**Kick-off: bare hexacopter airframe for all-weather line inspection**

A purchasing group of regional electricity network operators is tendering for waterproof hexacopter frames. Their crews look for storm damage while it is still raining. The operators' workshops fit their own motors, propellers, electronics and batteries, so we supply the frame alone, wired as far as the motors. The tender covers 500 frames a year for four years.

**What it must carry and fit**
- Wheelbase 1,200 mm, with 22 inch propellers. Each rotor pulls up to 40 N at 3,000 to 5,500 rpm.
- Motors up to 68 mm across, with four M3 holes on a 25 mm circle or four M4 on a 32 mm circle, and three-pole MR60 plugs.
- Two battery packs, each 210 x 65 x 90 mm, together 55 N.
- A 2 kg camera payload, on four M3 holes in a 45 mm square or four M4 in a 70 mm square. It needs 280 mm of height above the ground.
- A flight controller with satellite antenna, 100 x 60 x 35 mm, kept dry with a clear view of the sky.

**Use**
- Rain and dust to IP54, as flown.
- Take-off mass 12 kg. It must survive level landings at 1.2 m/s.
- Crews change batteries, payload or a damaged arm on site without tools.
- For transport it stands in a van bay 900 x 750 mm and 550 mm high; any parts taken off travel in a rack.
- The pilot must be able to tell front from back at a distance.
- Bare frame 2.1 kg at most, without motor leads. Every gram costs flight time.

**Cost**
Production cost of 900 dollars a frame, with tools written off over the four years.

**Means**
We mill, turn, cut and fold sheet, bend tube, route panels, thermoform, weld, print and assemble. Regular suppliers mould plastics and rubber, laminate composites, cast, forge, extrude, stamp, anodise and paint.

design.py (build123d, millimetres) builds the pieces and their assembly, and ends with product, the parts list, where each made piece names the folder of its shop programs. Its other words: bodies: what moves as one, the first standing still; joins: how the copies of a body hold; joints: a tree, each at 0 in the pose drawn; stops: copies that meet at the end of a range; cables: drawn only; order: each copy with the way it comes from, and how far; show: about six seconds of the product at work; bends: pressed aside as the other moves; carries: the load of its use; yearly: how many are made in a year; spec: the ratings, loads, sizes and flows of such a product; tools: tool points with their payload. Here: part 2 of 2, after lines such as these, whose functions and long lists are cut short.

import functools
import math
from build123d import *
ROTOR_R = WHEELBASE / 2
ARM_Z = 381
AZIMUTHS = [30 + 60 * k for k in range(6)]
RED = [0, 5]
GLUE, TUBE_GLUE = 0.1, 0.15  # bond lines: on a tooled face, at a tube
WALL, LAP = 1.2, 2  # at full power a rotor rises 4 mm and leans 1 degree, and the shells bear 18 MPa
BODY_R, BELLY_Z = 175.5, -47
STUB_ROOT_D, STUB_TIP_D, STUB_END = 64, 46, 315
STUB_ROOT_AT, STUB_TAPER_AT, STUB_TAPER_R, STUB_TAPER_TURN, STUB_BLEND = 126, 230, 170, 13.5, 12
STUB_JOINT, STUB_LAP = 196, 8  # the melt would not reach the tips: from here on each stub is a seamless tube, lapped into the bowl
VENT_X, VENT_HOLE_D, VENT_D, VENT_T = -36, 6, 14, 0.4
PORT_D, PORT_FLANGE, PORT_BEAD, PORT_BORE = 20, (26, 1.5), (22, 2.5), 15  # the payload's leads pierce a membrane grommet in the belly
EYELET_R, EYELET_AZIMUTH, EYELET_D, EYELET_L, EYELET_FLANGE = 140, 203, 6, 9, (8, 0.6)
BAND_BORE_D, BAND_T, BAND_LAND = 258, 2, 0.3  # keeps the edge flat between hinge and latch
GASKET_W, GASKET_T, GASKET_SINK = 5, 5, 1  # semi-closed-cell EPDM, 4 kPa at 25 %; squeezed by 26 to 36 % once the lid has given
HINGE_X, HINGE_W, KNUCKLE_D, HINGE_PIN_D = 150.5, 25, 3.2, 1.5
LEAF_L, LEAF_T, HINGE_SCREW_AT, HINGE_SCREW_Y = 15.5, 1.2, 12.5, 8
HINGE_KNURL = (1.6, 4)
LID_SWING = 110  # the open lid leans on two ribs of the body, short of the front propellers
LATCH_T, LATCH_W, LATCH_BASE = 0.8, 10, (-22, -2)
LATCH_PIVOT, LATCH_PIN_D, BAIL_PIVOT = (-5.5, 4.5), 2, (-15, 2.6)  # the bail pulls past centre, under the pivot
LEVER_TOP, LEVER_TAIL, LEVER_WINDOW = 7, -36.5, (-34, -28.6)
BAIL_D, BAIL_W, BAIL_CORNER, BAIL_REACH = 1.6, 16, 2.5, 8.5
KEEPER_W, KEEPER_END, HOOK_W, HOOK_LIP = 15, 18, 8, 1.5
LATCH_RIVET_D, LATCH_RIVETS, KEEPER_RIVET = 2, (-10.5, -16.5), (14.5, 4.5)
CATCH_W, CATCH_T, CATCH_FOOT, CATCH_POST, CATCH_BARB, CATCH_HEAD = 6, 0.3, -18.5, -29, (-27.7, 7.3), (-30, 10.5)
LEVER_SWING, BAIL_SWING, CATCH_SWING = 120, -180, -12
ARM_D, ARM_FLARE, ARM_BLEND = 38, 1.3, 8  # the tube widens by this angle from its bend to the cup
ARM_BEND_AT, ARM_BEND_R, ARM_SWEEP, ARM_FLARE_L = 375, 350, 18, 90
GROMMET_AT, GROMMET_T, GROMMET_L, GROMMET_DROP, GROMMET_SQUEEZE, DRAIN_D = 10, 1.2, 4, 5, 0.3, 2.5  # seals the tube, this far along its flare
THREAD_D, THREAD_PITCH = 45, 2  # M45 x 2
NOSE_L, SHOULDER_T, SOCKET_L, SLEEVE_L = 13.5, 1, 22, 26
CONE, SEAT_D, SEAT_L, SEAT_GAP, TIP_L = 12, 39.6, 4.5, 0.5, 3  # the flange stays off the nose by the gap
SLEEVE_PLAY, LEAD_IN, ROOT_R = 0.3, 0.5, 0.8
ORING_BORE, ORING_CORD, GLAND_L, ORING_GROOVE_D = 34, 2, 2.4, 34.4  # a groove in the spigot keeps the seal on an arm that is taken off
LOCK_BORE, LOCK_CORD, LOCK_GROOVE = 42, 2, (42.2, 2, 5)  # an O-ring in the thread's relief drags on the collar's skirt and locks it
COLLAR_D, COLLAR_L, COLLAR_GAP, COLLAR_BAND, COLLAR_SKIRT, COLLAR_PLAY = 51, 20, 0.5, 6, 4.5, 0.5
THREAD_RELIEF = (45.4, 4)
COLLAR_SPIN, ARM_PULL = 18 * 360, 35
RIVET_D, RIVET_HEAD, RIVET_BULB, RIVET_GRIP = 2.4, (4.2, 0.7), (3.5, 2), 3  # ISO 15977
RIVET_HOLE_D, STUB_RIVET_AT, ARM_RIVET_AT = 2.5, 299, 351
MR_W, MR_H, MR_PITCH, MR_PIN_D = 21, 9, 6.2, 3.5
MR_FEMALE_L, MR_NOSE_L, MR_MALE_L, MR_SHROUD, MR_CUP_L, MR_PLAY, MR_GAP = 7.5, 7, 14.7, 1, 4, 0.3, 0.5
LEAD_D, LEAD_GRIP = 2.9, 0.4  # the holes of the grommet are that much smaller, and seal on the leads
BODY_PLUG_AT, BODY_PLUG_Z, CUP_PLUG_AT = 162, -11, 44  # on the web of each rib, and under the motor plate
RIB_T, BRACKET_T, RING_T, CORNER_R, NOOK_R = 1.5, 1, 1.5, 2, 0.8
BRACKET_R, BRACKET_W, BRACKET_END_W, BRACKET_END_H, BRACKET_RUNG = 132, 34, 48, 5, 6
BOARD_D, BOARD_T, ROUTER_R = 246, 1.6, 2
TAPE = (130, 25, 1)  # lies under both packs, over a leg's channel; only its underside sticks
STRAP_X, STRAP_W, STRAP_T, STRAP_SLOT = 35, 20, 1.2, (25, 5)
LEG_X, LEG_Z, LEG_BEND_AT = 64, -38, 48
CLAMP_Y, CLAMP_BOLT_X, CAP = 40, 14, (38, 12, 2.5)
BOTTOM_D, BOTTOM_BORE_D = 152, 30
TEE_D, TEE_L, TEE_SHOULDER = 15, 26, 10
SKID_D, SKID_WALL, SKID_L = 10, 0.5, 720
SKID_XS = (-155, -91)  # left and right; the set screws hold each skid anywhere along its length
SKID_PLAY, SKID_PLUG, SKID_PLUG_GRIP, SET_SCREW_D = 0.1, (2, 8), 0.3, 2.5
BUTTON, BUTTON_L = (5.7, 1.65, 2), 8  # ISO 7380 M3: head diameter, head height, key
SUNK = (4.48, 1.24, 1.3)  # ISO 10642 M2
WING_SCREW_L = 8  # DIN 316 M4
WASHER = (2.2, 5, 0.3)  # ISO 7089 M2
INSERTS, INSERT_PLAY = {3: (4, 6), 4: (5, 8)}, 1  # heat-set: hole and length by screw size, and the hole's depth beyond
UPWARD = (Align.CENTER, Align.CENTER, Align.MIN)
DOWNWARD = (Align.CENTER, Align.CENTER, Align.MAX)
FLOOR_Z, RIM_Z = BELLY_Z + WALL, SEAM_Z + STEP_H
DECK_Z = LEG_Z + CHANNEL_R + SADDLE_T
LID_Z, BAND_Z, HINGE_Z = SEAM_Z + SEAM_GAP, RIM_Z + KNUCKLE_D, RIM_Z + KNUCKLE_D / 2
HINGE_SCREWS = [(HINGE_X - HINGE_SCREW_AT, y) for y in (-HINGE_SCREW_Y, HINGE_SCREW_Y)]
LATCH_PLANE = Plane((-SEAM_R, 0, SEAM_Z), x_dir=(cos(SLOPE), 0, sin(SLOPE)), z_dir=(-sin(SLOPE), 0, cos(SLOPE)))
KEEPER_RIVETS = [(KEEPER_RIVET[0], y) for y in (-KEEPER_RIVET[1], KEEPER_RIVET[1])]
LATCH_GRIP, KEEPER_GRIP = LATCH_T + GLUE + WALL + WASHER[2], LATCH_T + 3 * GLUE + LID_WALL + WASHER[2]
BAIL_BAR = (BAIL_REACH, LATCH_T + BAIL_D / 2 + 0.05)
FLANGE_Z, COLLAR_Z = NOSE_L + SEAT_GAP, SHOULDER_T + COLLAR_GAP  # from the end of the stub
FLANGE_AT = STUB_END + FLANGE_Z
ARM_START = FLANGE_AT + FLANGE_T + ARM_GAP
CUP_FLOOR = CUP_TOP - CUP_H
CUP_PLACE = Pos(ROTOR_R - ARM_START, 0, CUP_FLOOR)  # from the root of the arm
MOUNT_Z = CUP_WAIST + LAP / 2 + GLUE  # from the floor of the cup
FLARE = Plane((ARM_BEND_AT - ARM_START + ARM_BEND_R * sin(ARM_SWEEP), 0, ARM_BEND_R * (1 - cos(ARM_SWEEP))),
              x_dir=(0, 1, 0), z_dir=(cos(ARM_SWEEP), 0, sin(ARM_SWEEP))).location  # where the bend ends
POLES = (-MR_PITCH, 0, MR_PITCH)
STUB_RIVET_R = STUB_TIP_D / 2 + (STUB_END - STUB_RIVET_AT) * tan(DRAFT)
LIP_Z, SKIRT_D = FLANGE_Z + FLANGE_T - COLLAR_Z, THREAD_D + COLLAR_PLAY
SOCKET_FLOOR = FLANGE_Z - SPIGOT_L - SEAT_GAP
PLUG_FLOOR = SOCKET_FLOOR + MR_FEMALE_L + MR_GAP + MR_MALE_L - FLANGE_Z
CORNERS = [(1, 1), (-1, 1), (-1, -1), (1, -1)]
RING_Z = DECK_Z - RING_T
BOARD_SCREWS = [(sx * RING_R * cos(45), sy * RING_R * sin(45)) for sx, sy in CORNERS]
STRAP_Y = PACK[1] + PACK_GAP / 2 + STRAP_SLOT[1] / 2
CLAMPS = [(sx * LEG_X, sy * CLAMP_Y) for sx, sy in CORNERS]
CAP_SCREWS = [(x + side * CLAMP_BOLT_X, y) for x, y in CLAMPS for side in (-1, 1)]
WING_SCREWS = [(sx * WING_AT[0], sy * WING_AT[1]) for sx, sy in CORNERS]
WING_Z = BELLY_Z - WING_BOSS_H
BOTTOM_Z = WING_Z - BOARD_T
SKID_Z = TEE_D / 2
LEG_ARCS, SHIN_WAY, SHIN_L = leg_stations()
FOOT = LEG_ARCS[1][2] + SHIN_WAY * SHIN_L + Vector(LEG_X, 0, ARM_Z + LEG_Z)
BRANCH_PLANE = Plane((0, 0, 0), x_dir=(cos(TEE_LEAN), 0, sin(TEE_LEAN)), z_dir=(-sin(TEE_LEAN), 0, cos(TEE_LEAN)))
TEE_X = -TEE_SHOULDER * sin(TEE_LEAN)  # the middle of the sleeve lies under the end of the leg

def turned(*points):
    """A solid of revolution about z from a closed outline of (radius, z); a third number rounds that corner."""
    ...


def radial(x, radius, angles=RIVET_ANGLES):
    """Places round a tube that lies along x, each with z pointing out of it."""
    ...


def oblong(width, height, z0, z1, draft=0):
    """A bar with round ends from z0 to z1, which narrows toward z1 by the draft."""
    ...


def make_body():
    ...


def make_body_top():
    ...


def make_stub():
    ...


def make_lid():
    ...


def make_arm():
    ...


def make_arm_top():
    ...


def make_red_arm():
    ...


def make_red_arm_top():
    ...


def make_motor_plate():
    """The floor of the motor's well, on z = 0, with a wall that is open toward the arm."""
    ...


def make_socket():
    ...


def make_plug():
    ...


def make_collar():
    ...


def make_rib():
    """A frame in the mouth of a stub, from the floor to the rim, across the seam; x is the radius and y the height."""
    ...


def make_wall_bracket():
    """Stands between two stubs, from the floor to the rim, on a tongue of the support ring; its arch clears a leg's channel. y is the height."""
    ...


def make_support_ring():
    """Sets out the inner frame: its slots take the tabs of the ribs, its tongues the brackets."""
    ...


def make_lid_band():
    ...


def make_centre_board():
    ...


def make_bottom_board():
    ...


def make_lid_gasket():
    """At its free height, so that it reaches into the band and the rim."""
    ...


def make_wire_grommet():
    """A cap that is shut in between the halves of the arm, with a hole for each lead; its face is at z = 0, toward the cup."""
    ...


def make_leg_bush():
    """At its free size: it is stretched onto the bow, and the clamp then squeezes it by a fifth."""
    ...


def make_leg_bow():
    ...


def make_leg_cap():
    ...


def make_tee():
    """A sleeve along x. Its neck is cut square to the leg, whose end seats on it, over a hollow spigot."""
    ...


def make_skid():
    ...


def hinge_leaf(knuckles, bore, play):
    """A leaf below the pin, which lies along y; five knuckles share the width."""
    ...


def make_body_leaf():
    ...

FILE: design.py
def make_lid_leaf():
    return hinge_leaf((-1, 1), HINGE_PIN_D + 0.06, 0.2)


def make_hinge_pin():
    with BuildPart() as part:
        Cylinder(HINGE_PIN_D / 2, HINGE_W, align=UPWARD)
        chamfer(part.edges().sort_by(Axis.Z)[-1], 0.15)
        Cylinder(HINGE_KNURL[0] / 2, HINGE_KNURL[1], align=UPWARD)
    return part.part


def make_latch_base():
    (u, n), ear = LATCH_PIVOT, LATCH_W / 2 - LATCH_T - 0.1
    with BuildPart() as part:
        with BuildSketch():
            with Locations((sum(LATCH_BASE) / 2, 0)):
                Rectangle(LATCH_BASE[1] - LATCH_BASE[0], LATCH_W)
            with Locations(*[(x, 0) for x in LATCH_RIVETS]):
                Circle((LATCH_RIVET_D + 0.1) / 2, mode=Mode.SUBTRACT)
        extrude(amount=LATCH_T)
        with BuildSketch(Plane.XZ.offset(ear), Plane.XZ.offset(LATCH_T - ear)):
            with Locations((u, n)):
                Circle(LATCH_PIN_D)
                Rectangle(2 * LATCH_PIN_D, n, align=(Align.CENTER, Align.MAX))
        extrude(amount=-LATCH_T)
        with Locations((u, 0, n)):
            Cylinder(LATCH_PIN_D / 2, LATCH_W + 1, rotation=(90, 0, 0))
    return part.part


def make_latch_lever():
    (u, n), heel, nose = LATCH_PIVOT, LATCH_BASE[0] - 1, LEVER_TOP + LATCH_T - LATCH_PIVOT[1]
    with BuildPart() as part:
        with BuildSketch(Plane.XZ):  # cheeks
            with BuildLine():
                Polyline((u, n - nose), (u - 5, LATCH_T), (heel + 2, LATCH_T), (heel, LEVER_TOP), (heel, n + nose), (u, n + nose))
                ThreePointArc((u, n + nose), (u + nose, n), (u, n - nose))
            make_face()
        extrude(amount=LATCH_W / 2, both=True)
        with Locations((0, 0, LEVER_TOP)):
            Box(-2 * LEVER_TAIL, LATCH_W - 2 * LATCH_T, 2 * LEVER_TOP, align=DOWNWARD, mode=Mode.SUBTRACT)
        with Locations((u, 0, n)):
            Box(2 * nose, LATCH_W - 2 * LATCH_T, 2 * LEVER_TOP, mode=Mode.SUBTRACT)
        with BuildSketch(Plane.XZ):  # finger tab
            with BuildLine():
                Polyline((heel, LEVER_TOP), (LEVER_TAIL, n), (LEVER_TAIL, n + LATCH_T), (heel, n + nose), close=True)
            make_face()
        extrude(amount=LATCH_W / 2, both=True)
        with Locations((sum(LEVER_WINDOW) / 2, 0, n)):
            Box(LEVER_WINDOW[1] - LEVER_WINDOW[0], CATCH_W + LEAD_IN, LEVER_TOP, mode=Mode.SUBTRACT)
        for (x, z), diameter in ((LATCH_PIVOT, LATCH_PIN_D), (BAIL_PIVOT, BAIL_D)):
            with Locations((x, 0, z)):
                Cylinder(diameter / 2 + 0.04, LATCH_W, rotation=(90, 0, 0), mode=Mode.SUBTRACT)
    return part.part


def make_latch_catch():
    """The lever rides down its sloping head and snaps under its barb."""
    (barb_u, barb_n), (head_u, head_n), t = CATCH_BARB, CATCH_HEAD, CATCH_T
    with BuildPart() as part:
        with BuildSketch(Plane.XZ):
            with BuildLine():
                Polyline((CATCH_FOOT, LATCH_T), (CATCH_FOOT, LATCH_T + t), (CATCH_POST, LATCH_T + t), (CATCH_POST, barb_n), CATCH_BARB, (barb_u, barb_n + t), CATCH_HEAD,
                         (head_u - t, head_n - t / 2), (barb_u - 1.2 * t, barb_n + t), (CATCH_POST - t, barb_n + t), (CATCH_POST - t, LATCH_T), close=True)
            make_face()
        extrude(amount=CATCH_W / 2, both=True)
    return part.part


def make_latch_bail():
    (u0, n0), (u1, n1), half, tip = BAIL_PIVOT, BAIL_BAR, BAIL_W / 2, LATCH_W / 2 - 2 * LATCH_T
    with BuildPart() as part:
        with BuildLine() as path:
            FilletPolyline((u0, tip, n0), (u0, half, n0), (u1, half, n1), (u1, -half, n1), (u0, -half, n0), (u0, -tip, n0), radius=BAIL_CORNER)
        with BuildSketch(Plane((u0, tip, n0), z_dir=(0, 1, 0))):
            Circle(BAIL_D / 2)
        sweep(path=path.wire())
    return part.part


def make_latch_keeper():
    u, n = BAIL_BAR
    with BuildPart() as part:
        with BuildSketch():
            with Locations(((u + 3 + KEEPER_END) / 2, 0)):
                RectangleRounded(KEEPER_END - u - 3, KEEPER_W, ROUTER_R)
            with Locations((u, 0)):
                Rectangle(KEEPER_END - u, HOOK_W, align=(Align.MIN, Align.CENTER))
            with Locations(*KEEPER_RIVETS):
                Circle((LATCH_RIVET_D + 0.1) / 2, mode=Mode.SUBTRACT)
        extrude(amount=LATCH_T)
        with BuildSketch(Plane.XZ):  # the hook opens up the slope
            with Locations((u, n)):
                Circle(n)
                Circle(n - LATCH_T, mode=Mode.SUBTRACT)
                Rectangle(n, 2 * n, align=(Align.MIN, Align.CENTER), mode=Mode.SUBTRACT)
            with Locations((u, 2 * n)):
                Rectangle(HOOK_LIP, LATCH_T, align=(Align.MIN, Align.MAX))
        extrude(amount=HOOK_W / 2, both=True)
    return part.part


# ---- Bought: plugs. The solder cups point to -z from the back, which is at z = 0.
def make_female_plug():
    with BuildPart() as part:
        add(oblong(MR_W, MR_H, 0, MR_FEMALE_L))
        add(oblong(MR_W - 2 * MR_SHROUD - MR_PLAY, MR_H - 2 * MR_SHROUD - MR_PLAY, MR_FEMALE_L, MR_FEMALE_L + MR_NOSE_L))
        with Locations(*[(x, 0, 0) for x in POLES]):
            Cylinder(MR_PIN_D / 2, MR_CUP_L, align=DOWNWARD)
        with Locations(*[(x, 0, MR_FEMALE_L) for x in POLES]):
            Cylinder(MR_PIN_D / 2 + 0.02, MR_NOSE_L, align=UPWARD, mode=Mode.SUBTRACT)
    return part.part


def make_male_plug():
    with BuildPart() as part:
        add(oblong(MR_W, MR_H, 0, MR_MALE_L))
        add(oblong(MR_W - 2 * MR_SHROUD, MR_H - 2 * MR_SHROUD, MR_MALE_L - MR_NOSE_L, MR_MALE_L), mode=Mode.SUBTRACT)
        with Locations(*[(x, 0, -MR_CUP_L) for x in POLES]):
            Cylinder(MR_PIN_D / 2, MR_CUP_L + MR_MALE_L - 1, align=UPWARD)
    return part.part


# ---- Bought: fasteners and small parts
def screw(outline, key, top):
    with BuildPart() as part:
        add(turned(*outline))
        with BuildSketch(Plane.XY.offset(top)):
            RegularPolygon(key / 2, 6, major_radius=False)
        extrude(amount=-key / 2, mode=Mode.SUBTRACT)
    return part.part


def insert(size):
    hole, length = INSERTS[size]
    return turned((size / 2, -length), (hole / 2, -length), (hole / 2, 0), (size / 2, 0))


def rivet(grip):
    """A solid 2 mm rivet as set."""
    head = [(LATCH_RIVET_D / 2, 0), (1.75, 0), (1.4, 0.7), (0.7, 1.1), (0, 1.2)]
    return turned(*head[::-1], *[(r, -grip - z) for r, z in head])


def make_button_screw():
    head, height, key = BUTTON
    dome = [(head / 2, 0), (head / 2, 0.15 * height), (0.45 * head, 0.45 * height), (0.35 * head, 0.8 * height), (0.23 * head, height), (0, height)]
    return screw([(0, -BUTTON_L), (1.5, -BUTTON_L), (1.5, 0), *dome], key, height)


def make_small_insert():
    return insert(3)


def make_large_insert():
    return insert(4)


def make_hinge_screw():
    head, height, key = SUNK
    return screw([(0, -5), (1, -5), (1, -height), (head / 2, 0), (0, 0)], key, 0)


def make_set_screw():
    return screw([(0, -2.5), (0.95, -2.5), (SET_SCREW_D / 2, -2.2), (SET_SCREW_D / 2, 0), (0, 0)], 1.3, 0)


def make_hinge_nut():
    with BuildPart() as part:
        with BuildSketch():
            RegularPolygon(2, 6, major_radius=False)
            Circle(1, mode=Mode.SUBTRACT)
        extrude(amount=1.6)
    return part.part


def make_wing_screw():
    with BuildPart() as part:
        Cone(4, 3.2, 5.2, align=UPWARD)
        with BuildSketch(Plane.XZ):
            with BuildLine():
                FilletPolyline((3, 1.5), (11.5, 8), (7.5, 11.2), (2.6, 5), radius=1.8)
                Line((2.6, 5), (3, 1.5))
            make_face()
            mirror(about=Plane.YZ)
        extrude(amount=0.8, both=True)
        Cylinder(2, WING_SCREW_L, align=DOWNWARD)
    return part.part


def make_washer():
    bore, outside, thickness = WASHER
    return turned((bore / 2, 0), (outside / 2, 0), (outside / 2, thickness), (bore / 2, thickness))


def make_latch_rivet():
    return rivet(LATCH_GRIP)


def make_keeper_rivet():
    return rivet(KEEPER_GRIP)


def make_coupling_rivet():
    """A blind rivet as set, its core filled by the mandrel and sealant."""
    (head, height), (bulb, tail) = RIVET_HEAD, RIVET_BULB
    return turned((0, -RIVET_GRIP - tail), (RIVET_D / 2, -RIVET_GRIP - tail), (bulb / 2, -RIVET_GRIP - tail / 3), (bulb / 2, -RIVET_GRIP), (RIVET_D / 2, -RIVET_GRIP),
                  (RIVET_D / 2, 0), (head / 2, 0), (head / 2, height / 3), (head / 4, height), (RIVET_D / 4, height), (RIVET_D / 4, 0), (0, 0))


def make_o_ring():
    with BuildPart() as part:
        Torus((ORING_BORE + ORING_CORD) / 2, ORING_CORD / 2)
    return part.part


def make_lock_ring():
    with BuildPart() as part:
        Torus((LOCK_BORE + LOCK_CORD) / 2, LOCK_CORD / 2)
    return part.part


def make_eyelet():
    """As set: a bead is upset under the rim."""
    flange, height = EYELET_FLANGE
    bead = [(EYELET_D / 2, -WALL - 2 * height), (flange / 2 - height, -WALL - height), (flange / 2 - height, -WALL), (EYELET_D / 2, -WALL)]
    return turned((0, -EYELET_L), (EYELET_D / 2, -EYELET_L), *bead, (EYELET_D / 2, 0), (flange / 2, 0), (flange / 2, height), (2, height), (2, 1 - EYELET_L), (0, 1 - EYELET_L))


def make_vent():
    with BuildPart() as part:
        Cylinder(VENT_D / 2, VENT_T, align=UPWARD)
    return part.part


def make_payload_grommet():
    """Shut until a lead is pushed through its membrane, which then seals round the lead."""
    (flange, flange_t), (bead, bead_t), neck, bore = PORT_FLANGE, PORT_BEAD, PORT_D / 2 + GLUE, PORT_BORE / 2
    return turned((0, -flange_t), (flange / 2, -flange_t), (flange / 2, 0), (neck, 0), (neck, WALL), (bead / 2, WALL), (neck - 1, WALL + bead_t),
                  (bore, WALL + bead_t), (bore, LEAD_IN - flange_t), (0, LEAD_IN - flange_t))


def make_battery_tape():
    with BuildPart() as part:
        Box(*TAPE, rotation=(0, 0, 90), align=UPWARD)
    return part.part


def make_battery_strap():
    """As sold, wound twice round the board, whose underside is at z = 0. In use it goes once round the board and both packs, with 100 of overlap."""
    width, wound = 2 * STRAP_Y - STRAP_SLOT[1], 2 * STRAP_T
    with BuildPart() as part:
        with BuildSketch(Plane.YZ):
            with Locations((0, BOARD_T / 2)):
                RectangleRounded(width + 2 * wound, BOARD_T + 2 * wound, wound)
                Rectangle(width, BOARD_T, mode=Mode.SUBTRACT)
        extrude(amount=STRAP_W / 2, both=True)
    return part.part


def make_skid_plug():
    (head, stem), bore = SKID_PLUG, SKID_D / 2 - SKID_WALL
    grip = bore + SKID_PLUG_GRIP / 2
    return turned((0, -stem), (bore - LEAD_IN, -stem), (grip, 1 - stem), (grip, 0), (SKID_D / 2, 0), (SKID_D / 2, head / 2), (SKID_D / 2 - 1, head), (0, head))


# ---- Places
HUB = Pos(0, 0, ARM_Z)
FLIP = Rot(180, 0, 0)
OUTWARD = Plane((0, 0, 0), x_dir=(0, 1, 0), z_dir=(1, 0, 0)).location
INWARD = Plane((0, 0, 0), x_dir=(0, -1, 0), z_dir=(-1, 0, 0)).location
STATIONS = [HUB * Rot(0, 0, azimuth) for azimuth in AZIMUTHS]
ROOTS = [station * Pos(ARM_START, 0, 0) for station in STATIONS]
RED_ROOTS, WHITE_ROOTS = [ROOTS[k] for k in RED], [root for k, root in enumerate(ROOTS) if k not in RED]
HALVES = [HUB, HUB * Rot(0, 0, 180)]
BRACKETS = [HUB * Rot(0, 0, azimuth + 30) * Pos(BRACKET_R, 0, 0) * OUTWARD for azimuth in AZIMUTHS]
HINGE = HUB * Pos(HINGE_X, 0, HINGE_Z)
LATCH = HUB * LATCH_PLANE.location * Pos(0, 0, GLUE)
TEES = [Plane((sx * FOOT.X, sy * FOOT.Y, SKID_Z), x_dir=(sx, 0, 0), z_dir=(0, -sy * SHIN_WAY.Y, -SHIN_WAY.Z)).location for sx, sy in CORNERS]
SKIDS = {side: Pos(x, side * FOOT.Y, SKID_Z) for side, x in zip((1, -1), SKID_XS)}
BODY_PLUG = Pos(BODY_PLUG_AT, (RIB_T + MR_H) / 2 + GLUE, BODY_PLUG_Z) * INWARD * Rot(0, 0, 90)
SOCKET_PLUG = Pos(STUB_END + SOCKET_FLOOR, 0, 0) * OUTWARD
ARM_PLUG = Pos(FLANGE_AT + PLUG_FLOOR, 0, 0) * INWARD
CUP_PLUG = Pos(ROTOR_R - CUP_PLUG_AT, 0, CUP_FLOOR + MOUNT_Z - GLUE - MR_H / 2) * OUTWARD
GROMMET = FLARE * Pos(0, 0, GROMMET_AT)

if __name__ == "__main__":
    arm, arm_top, red_arm, red_arm_top = make_arm(), make_arm_top(), make_red_arm(), make_red_arm_top()
    stub, socket, plug, union_nut = make_stub(), make_socket(), make_plug(), make_collar()
    motor_plate, grommet, rib, bracket = make_motor_plate(), make_wire_grommet(), make_rib(), make_wall_bracket()
    bow, cap, bush, tee, skid = make_leg_bow(), make_leg_cap(), make_leg_bush(), make_tee(), make_skid()
    female, male, o_ring, tape, strap, skid_plug = make_female_plug(), make_male_plug(), make_o_ring(), make_battery_tape(), make_battery_strap(), make_skid_plug()
    coupling_rivet, latch_rivet, keeper_rivet = make_coupling_rivet(), make_latch_rivet(), make_keeper_rivet()
    button, hinge_screw, set_screw, wing_screw = make_button_screw(), make_hinge_screw(), make_set_screw(), make_wing_screw()
    small_insert, large_insert = make_small_insert(), make_large_insert()
    hinge_nut, washer, lock_ring = make_hinge_nut(), make_washer(), make_lock_ring()
    assembly = Compound(children=[
        HUB * make_body(),  # Body-1
        HUB * make_body_top(),  # Body top-1
        *[station * Pos(STUB_JOINT, 0, 0) * OUTWARD * stub for station in STATIONS],  # Stub
        *[station * Pos(0, RIB_T / 2, 0) * Rot(90, 0, 0) * rib for station in STATIONS],  # Rib
        *[place * bracket for place in BRACKETS],  # Wall bracket
        HUB * Pos(0, 0, RING_Z) * make_support_ring(),  # Support ring-1
        HUB * Pos(0, 0, DECK_Z) * make_centre_board(),  # Centre board-1
        *[HUB * Pos(x, y, RING_Z - GLUE) * small_insert for x, y in BOARD_SCREWS],  # Small insert
        *[HUB * Pos(x, y, DECK_Z + BOARD_T) * button for x, y in BOARD_SCREWS],  # Button screw
        *[half * Pos(LEG_X, 0, DECK_Z + BOARD_T) * tape for half in HALVES],  # Battery tape
        *[half * Pos(STRAP_X, 0, DECK_Z) * strap for half in HALVES],  # Battery strap
        HUB * Pos(VENT_X, 0, FLOOR_Z) * make_vent(),  # Vent-1
        HUB * Pos(0, 0, BELLY_Z) * make_payload_grommet(),  # Payload grommet-1
        HUB * Rot(0, 0, EYELET_AZIMUTH) * Pos(EYELET_R, 0, RIM_Z) * make_eyelet(),  # Eyelet-1
        HUB * Pos(0, 0, RIM_Z - GASKET_SINK) * make_lid_gasket(),  # Lid gasket-1
        HUB * Pos(0, 0, LID_Z) * make_lid(),  # Lid-1
        HUB * Pos(0, 0, BAND_Z) * make_lid_band(),  # Lid band-1
        HINGE * make_body_leaf(),  # Body leaf-1
        HINGE * FLIP * make_lid_leaf(),  # Lid leaf-1
        HINGE * Pos(0, HINGE_W / 2, 0) * Rot(90, 0, 0) * make_hinge_pin(),  # Hinge pin-1
        *[HINGE * side * Pos(x - HINGE_X, y, LEAF_T - KNUCKLE_D / 2) * hinge_screw for side in (Pos(), FLIP) for x, y in HINGE_SCREWS],  # Hinge screw
        *[HINGE * side * Pos(x - HINGE_X, y, -KNUCKLE_D / 2 - wall) * FLIP * hinge_nut for side, wall in ((Pos(), WALL + WASHER[2]), (FLIP, BAND_T)) for x, y in HINGE_SCREWS],  # Hinge nut
        *[HUB * Pos(x, y, RIM_Z - WALL) * FLIP * washer for x, y in HINGE_SCREWS],  # Washer
        LATCH * make_latch_base(),  # Latch base-1
        LATCH * make_latch_lever(),  # Latch lever-1
        LATCH * make_latch_bail(),  # Latch bail-1
        LATCH * make_latch_catch(),  # Latch catch-1
        LATCH * make_latch_keeper(),  # Latch keeper-1
        *[LATCH * Pos(u, 0, LATCH_T) * latch_rivet for u in LATCH_RIVETS],  # Latch rivet
        *[LATCH * Pos(u, y, LATCH_T) * keeper_rivet for u, y in KEEPER_RIVETS],  # Keeper rivet
        *[LATCH * Pos(u, 0, LATCH_T - LATCH_GRIP) * washer for u in LATCH_RIVETS],  # Washer
        *[LATCH * Pos(u, y, LATCH_T - KEEPER_GRIP) * washer for u, y in KEEPER_RIVETS],  # Washer
        *[station * Pos(STUB_END, 0, 0) * OUTWARD * socket for station in STATIONS],  # Socket
        *[station * Pos(FLANGE_AT, 0, 0) * OUTWARD * plug for station in STATIONS],  # Plug
        *[station * Pos(STUB_END + COLLAR_Z, 0, 0) * OUTWARD * union_nut for station in STATIONS],  # Collar
        *[station * Pos(FLANGE_AT - SEAT_L - GLAND_L / 2, 0, 0) * OUTWARD * o_ring for station in STATIONS],  # O-ring
        *[station * Pos(STUB_END + sum(LOCK_GROOVE[1:]) / 2, 0, 0) * OUTWARD * lock_ring for station in STATIONS],  # Lock ring
        *[station * place * coupling_rivet for station in STATIONS for place in radial(STUB_RIVET_AT, STUB_RIVET_R) + radial(ARM_RIVET_AT, ARM_D / 2)],  # Coupling rivet
        *[root * red_arm for root in RED_ROOTS],  # Red arm
        *[root * red_arm_top for root in RED_ROOTS],  # Red arm top
        *[root * arm for root in WHITE_ROOTS],  # Arm
        *[root * arm_top for root in WHITE_ROOTS],  # Arm top
        *[root * CUP_PLACE * Pos(0, 0, MOUNT_Z) * motor_plate for root in ROOTS],  # Motor plate
        *[root * GROMMET * grommet for root in ROOTS],  # Wire grommet
        *[station * place * female for station in STATIONS for place in (SOCKET_PLUG, CUP_PLUG)],  # Female plug
        *[station * place * male for station in STATIONS for place in (BODY_PLUG, ARM_PLUG)],  # Male plug
        *[half * Pos(LEG_X, 0, LEG_Z) * bow for half in HALVES],  # Leg bow
        *[HUB * Pos(x, y, LEG_Z) * Rot(90, 0, 0) * bush for x, y in CLAMPS],  # Leg bush
        *[HUB * Pos(x, y, BELLY_Z) * FLIP * cap for x, y in CLAMPS],  # Leg cap
        *[HUB * Pos(x, y, BELLY_Z) * FLIP * small_insert for x, y in CAP_SCREWS],  # Small insert
        *[HUB * Pos(x, y, BELLY_Z - CAP[2]) * FLIP * button for x, y in CAP_SCREWS],  # Button screw
        *[HUB * Pos(x, y, WING_Z) * FLIP * large_insert for x, y in WING_SCREWS],  # Large insert
        HUB * Pos(0, 0, BOTTOM_Z) * make_bottom_board(),  # Bottom board-1
        *[HUB * Pos(x, y, BOTTOM_Z) * FLIP * wing_screw for x, y in WING_SCREWS],  # Wing screw
        *[place * tee for place in TEES],  # Tee
        *[place * Pos(TEE_X, 0, -TEE_D / 2) * FLIP * set_screw for place in TEES],  # Set screw
        *[place * skid for place in SKIDS.values()],  # Skid
        *[SKIDS[sy] * Pos(sx * SKID_L / 2, 0, 0) * Rot(0, sx * 90, 0) * skid_plug for sx, sy in CORNERS],  # Skid plug
    ])


# ---- The product
def copies(name, *numbers):
    return [f"{name}-{n}" for n in numbers]


def run(name, first, count):
    return copies(name, *range(first, first + count))


def point(place, x=0, y=0, z=0):
    return [round(v, 3) for v in (place * Pos(x, y, z)).position]


def way(place, x=0, y=0, z=0):
    return [round(v, 5) for v in (place * Pos(x, y, z)).position - place.position]


def put(names, source=(0, 0, 1), travel=40, **more):
    return {"put": [names] if isinstance(names, str) else names, "from": list(source), "travel": travel, **more}


def made(folder, material, finish, **more):
    return {"folder": folder, "material": material, "finish": finish, **more}


def bought(name, finish, material, grams, **more):
    return {"bought": name, "finish": finish, "material": material, "grams": grams, **more}


def thread(male, size, pitch, start, end):
    return [{"male": male, "d": size, "pitch": pitch, "from": [0, 0, start], "to": [0, 0, end]}]


WHITE, SCARLET, DARK, BLACK = "#f2f2f0 paint", "#d40f14 paint", "#202022 plastic", "#161616 plastic"
ANODISED = "#18181a anodised"
ALLOY, LAMINATE, NYLON, STAINLESS = "aluminium 5052-H32", "phenolic laminate", "PA6-GF30", "stainless steel 304"
LATCH_NAME, HINGE_NAME = "stainless toggle latch 55 mm with wire bail and safety catch", f"loose-pin brass butt hinge {HINGE_W} mm"
ARM_NAMES, ARM_TOP_NAMES = ([f"Red {name.lower()}-1", *run(name, 1, 4), f"Red {name.lower()}-2"] for name in ("Arm", "Arm top"))
SHELLS, BOWS = ["Body-1", "Body top-1"], copies("Leg bow", 1, 2, 2, 1)
UP, DOWN = (0, 0, 1), (0, 0, -1)

pieces = {
    "Body": made("body", NYLON, WHITE),
    "Body top": made("body_top", NYLON, WHITE),
    "Stub": made("stub", NYLON, WHITE),

    "Lid": made("lid", "PC", WHITE, inside="#b9c0b8 plastic"),
    "Arm": made("arm", NYLON, WHITE),
    "Arm top": made("arm_top", NYLON, WHITE),
    "Red arm": made("arm", NYLON, SCARLET),
    "Red arm top": made("arm_top", NYLON, SCARLET),
    **{name: made(name.lower().replace(" ", "_"), LAMINATE, DARK) for name in ("Rib", "Wall bracket", "Support ring", "Centre board", "Bottom board")},
    "Motor plate": made("motor_plate", NYLON, DARK),
    "Socket": made("socket", NYLON, BLACK, threads=thread(True, THREAD_D, THREAD_PITCH, LOCK_GROOVE[2], NOSE_L)),
    "Plug": made("plug", NYLON, BLACK),
    "Collar": made("collar", NYLON, BLACK, threads=thread(False, THREAD_D, THREAD_PITCH, COLLAR_SKIRT, LIP_Z - THREAD_RELIEF[1])),
    "Lid band": made("lid_band", LAMINATE, "#9db8a8 plastic"),
    "Lid gasket": made("lid_gasket", "foam", "black rubber"),
    "Wire grommet": made("wire_grommet", "rubber EPDM", "black rubber"),
    "Leg bow": made("leg_bow", "aluminium 7075-T6", ANODISED),
    "Leg bush": made("leg_bush", "rubber EPDM", "black rubber"),
    "Leg cap": made("leg_cap", ALLOY, ANODISED),
    "Skid": made("skid", "aluminium 7075-T6", ANODISED),
    "Tee": made("tee", "aluminium 6061-T6", "aluminium"),
    "Body leaf": bought(f"{HINGE_NAME}, three-knuckle leaf", "brass", "brass C260", 4),
    "Lid leaf": bought(f"{HINGE_NAME}, two-knuckle leaf", "brass", "brass C260", 4),
    "Hinge pin": bought(f"{HINGE_NAME}, knurled pin", "stainless steel", STAINLESS, 0.4),
    "Latch base": bought(LATCH_NAME, "stainless steel", STAINLESS, 2),
    "Latch lever": bought(LATCH_NAME, "stainless steel", STAINLESS, 3),
    "Latch bail": bought(LATCH_NAME, "stainless steel", STAINLESS, 1, flexible=True),
    "Latch catch": bought(LATCH_NAME, "stainless steel", "stainless spring steel 301", 0.3, flexible=True),
    "Latch keeper": bought("keeper for a 55 mm toggle latch", "stainless steel", STAINLESS, 1),
    "Female plug": bought("MR60 female three-pole connector 30 A", "#e0b020 plastic", "PA6", 3.5),
    "Male plug": bought("MR60 male three-pole connector 30 A", "#e0b020 plastic", "PA6", 3.5),
    "O-ring": {"bought": f"ORING {ORING_BORE}x{ORING_CORD}", "material": "rubber EPDM"},
    "Lock ring": {"bought": f"ORING {LOCK_BORE}x{LOCK_CORD}", "material": "rubber EPDM"},
    "Vent": bought("self-adhesive membrane vent 14 mm, polyester backed", "white plastic", "PET", 0.1),
    "Payload grommet": bought(f"membrane grommet IP67 for a {PORT_D} mm hole", "black rubber", "rubber EPDM", 1),
    "Eyelet": bought("closed-end brass eyelet 6 x 9", "brass", "brass C260", 1.3, set=True),
    "Battery tape": bought("self-adhesive non-slip foam tape 25 x 1", "grey rubber", "foam", 1.7),
    "Battery strap": bought(f"hook-and-loop battery strap {STRAP_W} x 550", "black fabric", "fabric", 7),
    "Skid plug": bought("rubber end plug for 10 mm tube", "black rubber", "rubber EPDM", 0.8),
    "Coupling rivet": bought("blind rivet ISO 15977 2.4 x 6, black aluminium", "#141414 paint", ALLOY, 0.15, set=True),
    "Latch rivet": {"bought": f"RIVET {LATCH_RIVET_D}x{LATCH_GRIP:g}", "material": STAINLESS},
    "Keeper rivet": {"bought": f"RIVET {LATCH_RIVET_D}x{KEEPER_GRIP:g}", "material": STAINLESS},
    "Washer": {"bought": "ISO7089 M2", "material": STAINLESS},
    "Small insert": {"bought": f"INSERT M3x{INSERTS[3][1]}"},
    "Large insert": {"bought": f"INSERT M4x{INSERTS[4][1]}"},
    "Hinge screw": {"bought": "ISO10642 M2x5", "material": STAINLESS},
    "Hinge nut": {"bought": "ISO4032 M2", "material": STAINLESS},
    "Wing screw": bought(f"wing screw DIN 316 M4 x {WING_SCREW_L} with nylon locking patch", "stainless steel", STAINLESS, 3.6, threads=thread(True, 4, 0.7, 0, -WING_SCREW_L)),
    "Button screw": {"bought": f"ISO7380 M3x{BUTTON_L}", "material": STAINLESS},
    "Set screw": {"bought": "ISO4026 M2.5x2.5", "material": STAINLESS},
}

bodies = {
    "frame": ["Body-1"],
    "lid": ["Lid-1", "Lid band-1", "Lid gasket-1", "Lid leaf-1", "Latch keeper-1", *run("Keeper rivet", 1, 2), *run("Washer", 5, 2), *run("Hinge screw", 3, 2), *run("Hinge nut", 3, 2)],
    "latch lever": ["Latch lever-1"],
    "latch bail": ["Latch bail-1"],
    "latch catch": ["Latch catch-1"],
}
# Shells and inner frame are bonded with toughened epoxy, on faces that are sanded and primed; the frame also gets a fillet of it along each edge.
joins = [["Body top-1", "Body-1", "glue"], ["Support ring-1", "Body-1", "glue"]]
joins += [[name, other, "glue"] for name in run("Rib", 1, 6) + run("Wall bracket", 1, 6) for other in (*SHELLS, "Support ring-1")]
joins += [[name, shell, "glue"] for name in run("Stub", 1, 6) for shell in SHELLS]
joins += [[name, "Body-1", "press"] for name in run("Small insert", 1, 12) + run("Large insert", 1, 4)]  # knurled and pressed in hot; every boss is blind
joins += [["Vent-1", "Body-1", "glue"], ["Payload grommet-1", "Body-1", "press"], ["Lid gasket-1", "Lid band-1", "glue"]]
joins += [["Hinge pin-1", "Body leaf-1", "press"], ["Lid band-1", "Lid-1", "glue"]]
joins += [[name, "Body top-1", "glue"] for name in ("Eyelet-1", "Latch base-1", "Body leaf-1")]
joins += [[name, "Latch base-1", "glue"] for name in run("Latch rivet", 1, 2)] + [[name, "Body leaf-1", "glue"] for name in run("Hinge screw", 1, 2)]
joins += [["Latch keeper-1", "Lid-1", "glue"]] + [[name, "Latch keeper-1", "glue"] for name in run("Keeper rivet", 1, 2)]
joins += [[name, "Lid band-1", "glue"] for name in run("Hinge screw", 3, 2)]
joins += [[name, "Centre board-1", "glue"] for name in run("Battery tape", 1, 2)] + [[name, "Centre board-1", "tie"] for name in run("Battery strap", 1, 2)]
for n, (bow_name, (sx, sy)) in enumerate(zip(BOWS, CORNERS), 1):
    joins += [[f"Tee-{n}", bow_name, "glue"], [f"Leg bush-{n}", bow_name, "press"], [f"Skid plug-{n}", f"Skid-{1 if sy > 0 else 2}", "press"]]

LATCH_AXIS = way(LATCH, y=1)
joints = [
    {"name": "catch", "type": "hinge", "on": "frame", "moves": "latch catch", "at": point(LATCH, LATCH_BASE[0], 0, LATCH_T), "axis": LATCH_AXIS,
     "range": [CATCH_SWING, 0], "flexes": "Latch catch-1"},
    {"name": "latch", "type": "hinge", "on": "frame", "moves": "latch lever", "at": point(LATCH, LATCH_PIVOT[0], 0, LATCH_PIVOT[1]), "axis": LATCH_AXIS,
     "range": [0, LEVER_SWING], "holds_by": "hand", "after": {"catch": CATCH_SWING, "bail": BAIL_SWING}},
    {"name": "bail", "type": "hinge", "on": "latch lever", "moves": "latch bail", "at": point(LATCH, BAIL_PIVOT[0], 0, BAIL_PIVOT[1]), "axis": LATCH_AXIS, "slack": True},
    # Two ribs of the upper body stop the open lid, which must not be leant on.
    {"name": "lid", "type": "hinge", "on": "frame", "moves": "lid", "at": point(HINGE), "axis": [0, 1, 0], "range": [0, LID_SWING], "holds_by": "hand",
     "after": {"catch": CATCH_SWING, "latch": LEVER_SWING, "bail": BAIL_SWING}},
]

# The frame is sold without drives or supply. Its six motor connector units carry the buyer's phases:
#   source: two 6S packs of 25 Ah on the centre board, 22.2 V, through the buyer's distribution board and six speed controllers
#   each motor: 25 A at most, on three 16 AWG leads; MR60 on the rib, MR60 pair in the coupling, through the grommet in the arm, MR60 under the motor plate
#   the payload: the buyer's leads, through the membrane grommet in the belly and the bore of the bottom board
#   the motors are sensorless and have no brake; the drives are stopped by radio and by the battery plug
cables = []
arm_steps, body_steps, stub_steps, last_steps = [], [], [], []
for k, (station, root, *arm_halves) in enumerate(zip(STATIONS, ROOTS, ARM_NAMES, ARM_TOP_NAMES)):
    n, out, inward = k + 1, way(station, x=1), way(station, x=-1)
    body, nut_body = f"arm {n}", f"collar {n}"
    stub_rivets, arm_rivets = run("Coupling rivet", 8 * k + 1, 4), run("Coupling rivet", 8 * k + 5, 4)
    plate_name, grommet_name = f"Motor plate-{n}", f"Wire grommet-{n}"
    socket_plug, cup_plug = run("Female plug", 2 * k + 1, 2)
    body_plug, arm_plug = run("Male plug", 2 * k + 1, 2)
    bodies[body] = [*arm_halves, plate_name, f"Plug-{n}", f"O-ring-{n}", grommet_name, cup_plug, arm_plug, *arm_rivets]
    bodies[nut_body] = [f"Collar-{n}"]
    joins += [[*arm_halves, "glue"], [cup_plug, plate_name, "glue"], [f"Socket-{n}", f"Stub-{n}", "glue"]]
    joins += [[name, half, "glue"] for name in (plate_name, f"Plug-{n}", grommet_name) for half in arm_halves]
    joins += [[name, f"Plug-{n}", "glue"] for name in arm_rivets]
    joins += [[name, f"Socket-{n}", "glue"] for name in stub_rivets]
    # The mating pair is potted in soft silicone, in which it finds its own line.
    joins += [[arm_plug, f"Plug-{n}", "glue"], [socket_plug, f"Socket-{n}", "glue"], [body_plug, f"Rib-{n}", "glue"]]
    joins += [[f"O-ring-{n}", f"Plug-{n}", "press"], [f"Lock ring-{n}", f"Socket-{n}", "press"]]  # stretched on
    joints += [
        {"name": body, "type": "slide", "on": "frame", "moves": body, "at": point(station, FLANGE_AT), "axis": out, "range": [0, ARM_PULL], "comes_out": True,
         "after": {nut_body: COLLAR_SPIN}},
        {"name": nut_body, "type": "screw", "on": "frame", "moves": nut_body, "at": point(station, FLANGE_AT), "axis": out, "pitch": THREAD_PITCH,
         "range": [0, COLLAR_SPIN], "comes_out": True},
    ]
    for y in POLES:
        cables.append({"d": LEAD_D, "finish": "black rubber", "through": [
            ["frame", point(station * BODY_PLUG, y, 0, -MR_CUP_L), out],
            ["frame", point(station * Pos(STUB_TAPER_AT, MR_H / 4, BODY_PLUG_Z / 2) * Rot(45, 0, 0), y=y), out],
            ["frame", point(station * SOCKET_PLUG, y, 0, -MR_CUP_L), out]]})
        cables.append({"d": LEAD_D, "finish": "black rubber", "through": [
            [body, point(station * ARM_PLUG, -y, 0, -MR_CUP_L), out],
            [body, point(station, ARM_BEND_AT, y, 0), out],
            [body, point(root * GROMMET, y, -GROMMET_DROP, -GROMMET_T / 2), way(root * GROMMET, z=1)],
            [body, point(station * CUP_PLUG, y, 0, -MR_CUP_L), out]]})
    rivet_ways = [way(station * place, z=1) for place in radial(0, 0)]
    arm_steps += [
        {"group": f"mount {n}", "steps": [{"put": [plate_name]}, put(cup_plug, DOWN, 10)]},
        {"group": body, "steps": [
            {"put": [arm_halves[0]]}, put(f"@mount {n}", UP, 30), put(grommet_name, way(root * GROMMET, y=1), 30), put(arm_halves[1], UP, 40),
            put(f"Collar-{n}", inward, 30), put(f"Plug-{n}", inward, 70), put(arm_plug, inward, 40), put(f"O-ring-{n}", inward, 30),
            *[put(name, source, 12) for name, source in zip(arm_rivets, rivet_ways)]]},
    ]
    body_steps += [
        {"group": f"stub {n}", "steps": [
            {"put": [f"Stub-{n}"]}, put(f"Socket-{n}", out, 40), put(f"Lock ring-{n}", out, 20), put(socket_plug, out, 40),
            *[put(name, source, 12) for name, source in zip(stub_rivets, rivet_ways)]]},
        {"group": f"rib {n}", "steps": [{"put": [f"Rib-{n}"]}, put(body_plug, way(station, y=1), 10)]},
    ]
    stub_steps.append(put(f"@stub {n}", out, 20))
    last_steps.append(put(f"@{body}", out, 60))

order = [
    *arm_steps,
    *body_steps,
    {"group": "hull", "steps": [
        {"put": ["Body-1"]}, put(run("Small insert", 1, 4), UP, 60), put(run("Small insert", 5, 8) + run("Large insert", 1, 4), DOWN, 15),
        *[put(f"@rib {n}", UP, 100) for n in range(1, 7)], put("Support ring-1", UP, 100),
        *[put(name, UP, 100) for name in run("Wall bracket", 1, 6)], put("Body top-1", UP, 60), *stub_steps]},
    {"group": "latch", "steps": [{"put": ["Latch base-1", "Latch lever-1", "Latch bail-1", "Latch catch-1"]}]},
    {"group": "lid band", "steps": [{"put": ["Lid band-1"]}, put("Lid leaf-1", DOWN, 10), put(run("Hinge screw", 3, 2), DOWN, 10), put(run("Hinge nut", 3, 2), UP, 10)]},
    {"group": "lid", "steps": [{"put": ["Lid-1"]}, put("Latch keeper-1", way(LATCH, z=1), 10),
                               put(run("Washer", 5, 2), way(LATCH, z=-1), 10), put(run("Keeper rivet", 1, 2), way(LATCH, z=1), 10),
                               put("@lid band", DOWN, 20), put("Lid gasket-1", DOWN, 10)]},
    *[{"group": name, "steps": [{"put": [name]}, {"put": copies("Leg bush", *numbers), "along": name}]} for name, numbers in zip(BOWS, ((1, 4), (2, 3)))],
    {"group": "board", "steps": [{"put": ["Centre board-1"]}, put(run("Battery tape", 1, 2), UP, 10), {"put": run("Battery strap", 1, 2), "in_place": "wound"}]},
    {"put": ["@hull"]},
    put("@latch", way(LATCH, z=1), 20), {"put": run("Washer", 3, 2), "path": [way(LATCH, z=-10), [50, 0, 0], [0, 0, 40]]},
    put(run("Latch rivet", 1, 2), way(LATCH, z=-1), 10),
    put("Body leaf-1", UP, 10), put(run("Hinge screw", 1, 2), UP, 10),
    *[{"put": run(name, 1, 2), "path": [[0, 0, -12], [-30, 0, 0], [0, 0, 30]]} for name in ("Washer", "Hinge nut")],
    put("Vent-1", UP, 120), put("Payload grommet-1", DOWN, 10), put("Eyelet-1", UP, 15),
    *[put(f"@{name}", DOWN, 30) for name in BOWS[:2]],
    put(run("Leg cap", 1, 4), DOWN, 30), put(run("Button screw", 5, 8), DOWN, 15),
    put("Bottom board-1", DOWN, 30), put(run("Wing screw", 1, 4), DOWN, 15),
    # The tees' glue sets with the skids in them, so that their bores line up.
    *[put(name, way(place * BRANCH_PLANE.location, z=-1), 25) for name, place in zip(run("Tee", 1, 4), TEES)],
    put(run("Skid", 1, 2), (-1, 0, 0), SKID_L),
    *[put(name, way(place, z=-1), 8) for name, place in zip(run("Set screw", 1, 4), TEES)],
    *[put(name, (sx, 0, 0), 15) for name, (sx, sy) in zip(run("Skid plug", 1, 4), CORNERS)],
    put("@board", UP, 100), put(run("Button screw", 1, 4), UP, 100),
    put("@lid", UP, 30, aside={"Latch bail-1": way(LATCH, z=15)}), put("Hinge pin-1", (0, 1, 0), 40),
    *last_steps,
]


def bail_angle(lever):
    """Its turn on the lever that keeps the bar of the bail on the keeper."""
    pivot, closed = Vector(LATCH_PIVOT), Vector(BAIL_BAR) - Vector(BAIL_PIVOT)
    eye = pivot + (Vector(BAIL_PIVOT) - pivot).rotate(Axis.Z, -lever)
    lift = BAIL_BAR[1] + (1.5 if lever > 60 else 0)
    return round(math.degrees(math.asin((eye.Y - lift) / closed.length) + math.asin(closed.Y / closed.length)) - lever, 1)


LOOSE = {f"collar {n}": COLLAR_SPIN for n in range(1, 7)}
APART = {f"arm {n}": ARM_PULL for n in range(1, 7)}
UNHOOK = [{"move": {"latch": lever, "bail": bail_angle(lever)}, "seconds": 0.1} for lever in range(0, LEVER_SWING + 1, 20)]
product = {
    "name": "Waterproof hexacopter drone frame, 1200 mm",
    "yearly": 500,
    "pieces": pieces,
    "bodies": bodies,
    "joins": joins,
    "joints": joints,
    "stops": [{"joint": "lid", "at": LID_SWING, "between": ["Lid-1", "Body top-1"]}],
    "bends": [["Latch bail-1", "Latch keeper-1"]],
    "cables": cables,
    "order": order,
    "tools": [{"on": "Bottom board-1", "at": point(HUB, 0, BOTTOM_BORE_D, BOTTOM_Z), "payload_kg": 2}],
    "carries": [{"on": ["Centre board-1"], "newtons": 55}, {"on": ["Bottom board-1"], "newtons": 20}],
    "spec": {"grams": 2100, "size": [None, None, 500], "ip": 54, "use": "outdoor, wet",
             "loads": [{"on": "Motor plate-1", "newtons": 40, "way": [0, 0, 1]}]},  # a rotor at full power
    "show": [
        {"move": {"catch": CATCH_SWING}, "seconds": 0.2},
        *UNHOOK[1:],
        {"move": {"bail": BAIL_SWING}, "seconds": 0.3},
        {"move": {"lid": 110, **LOOSE}, "seconds": 1.5},
        {"move": APART, "seconds": 0.8},
        {"move": dict.fromkeys(APART, 0), "seconds": 0.8},
        {"move": {"lid": 0, **dict.fromkeys(LOOSE, 0)}, "seconds": 1.5},
        *UNHOOK[::-1],
        {"move": {"catch": 0}, "seconds": 0.1},
    ],
}
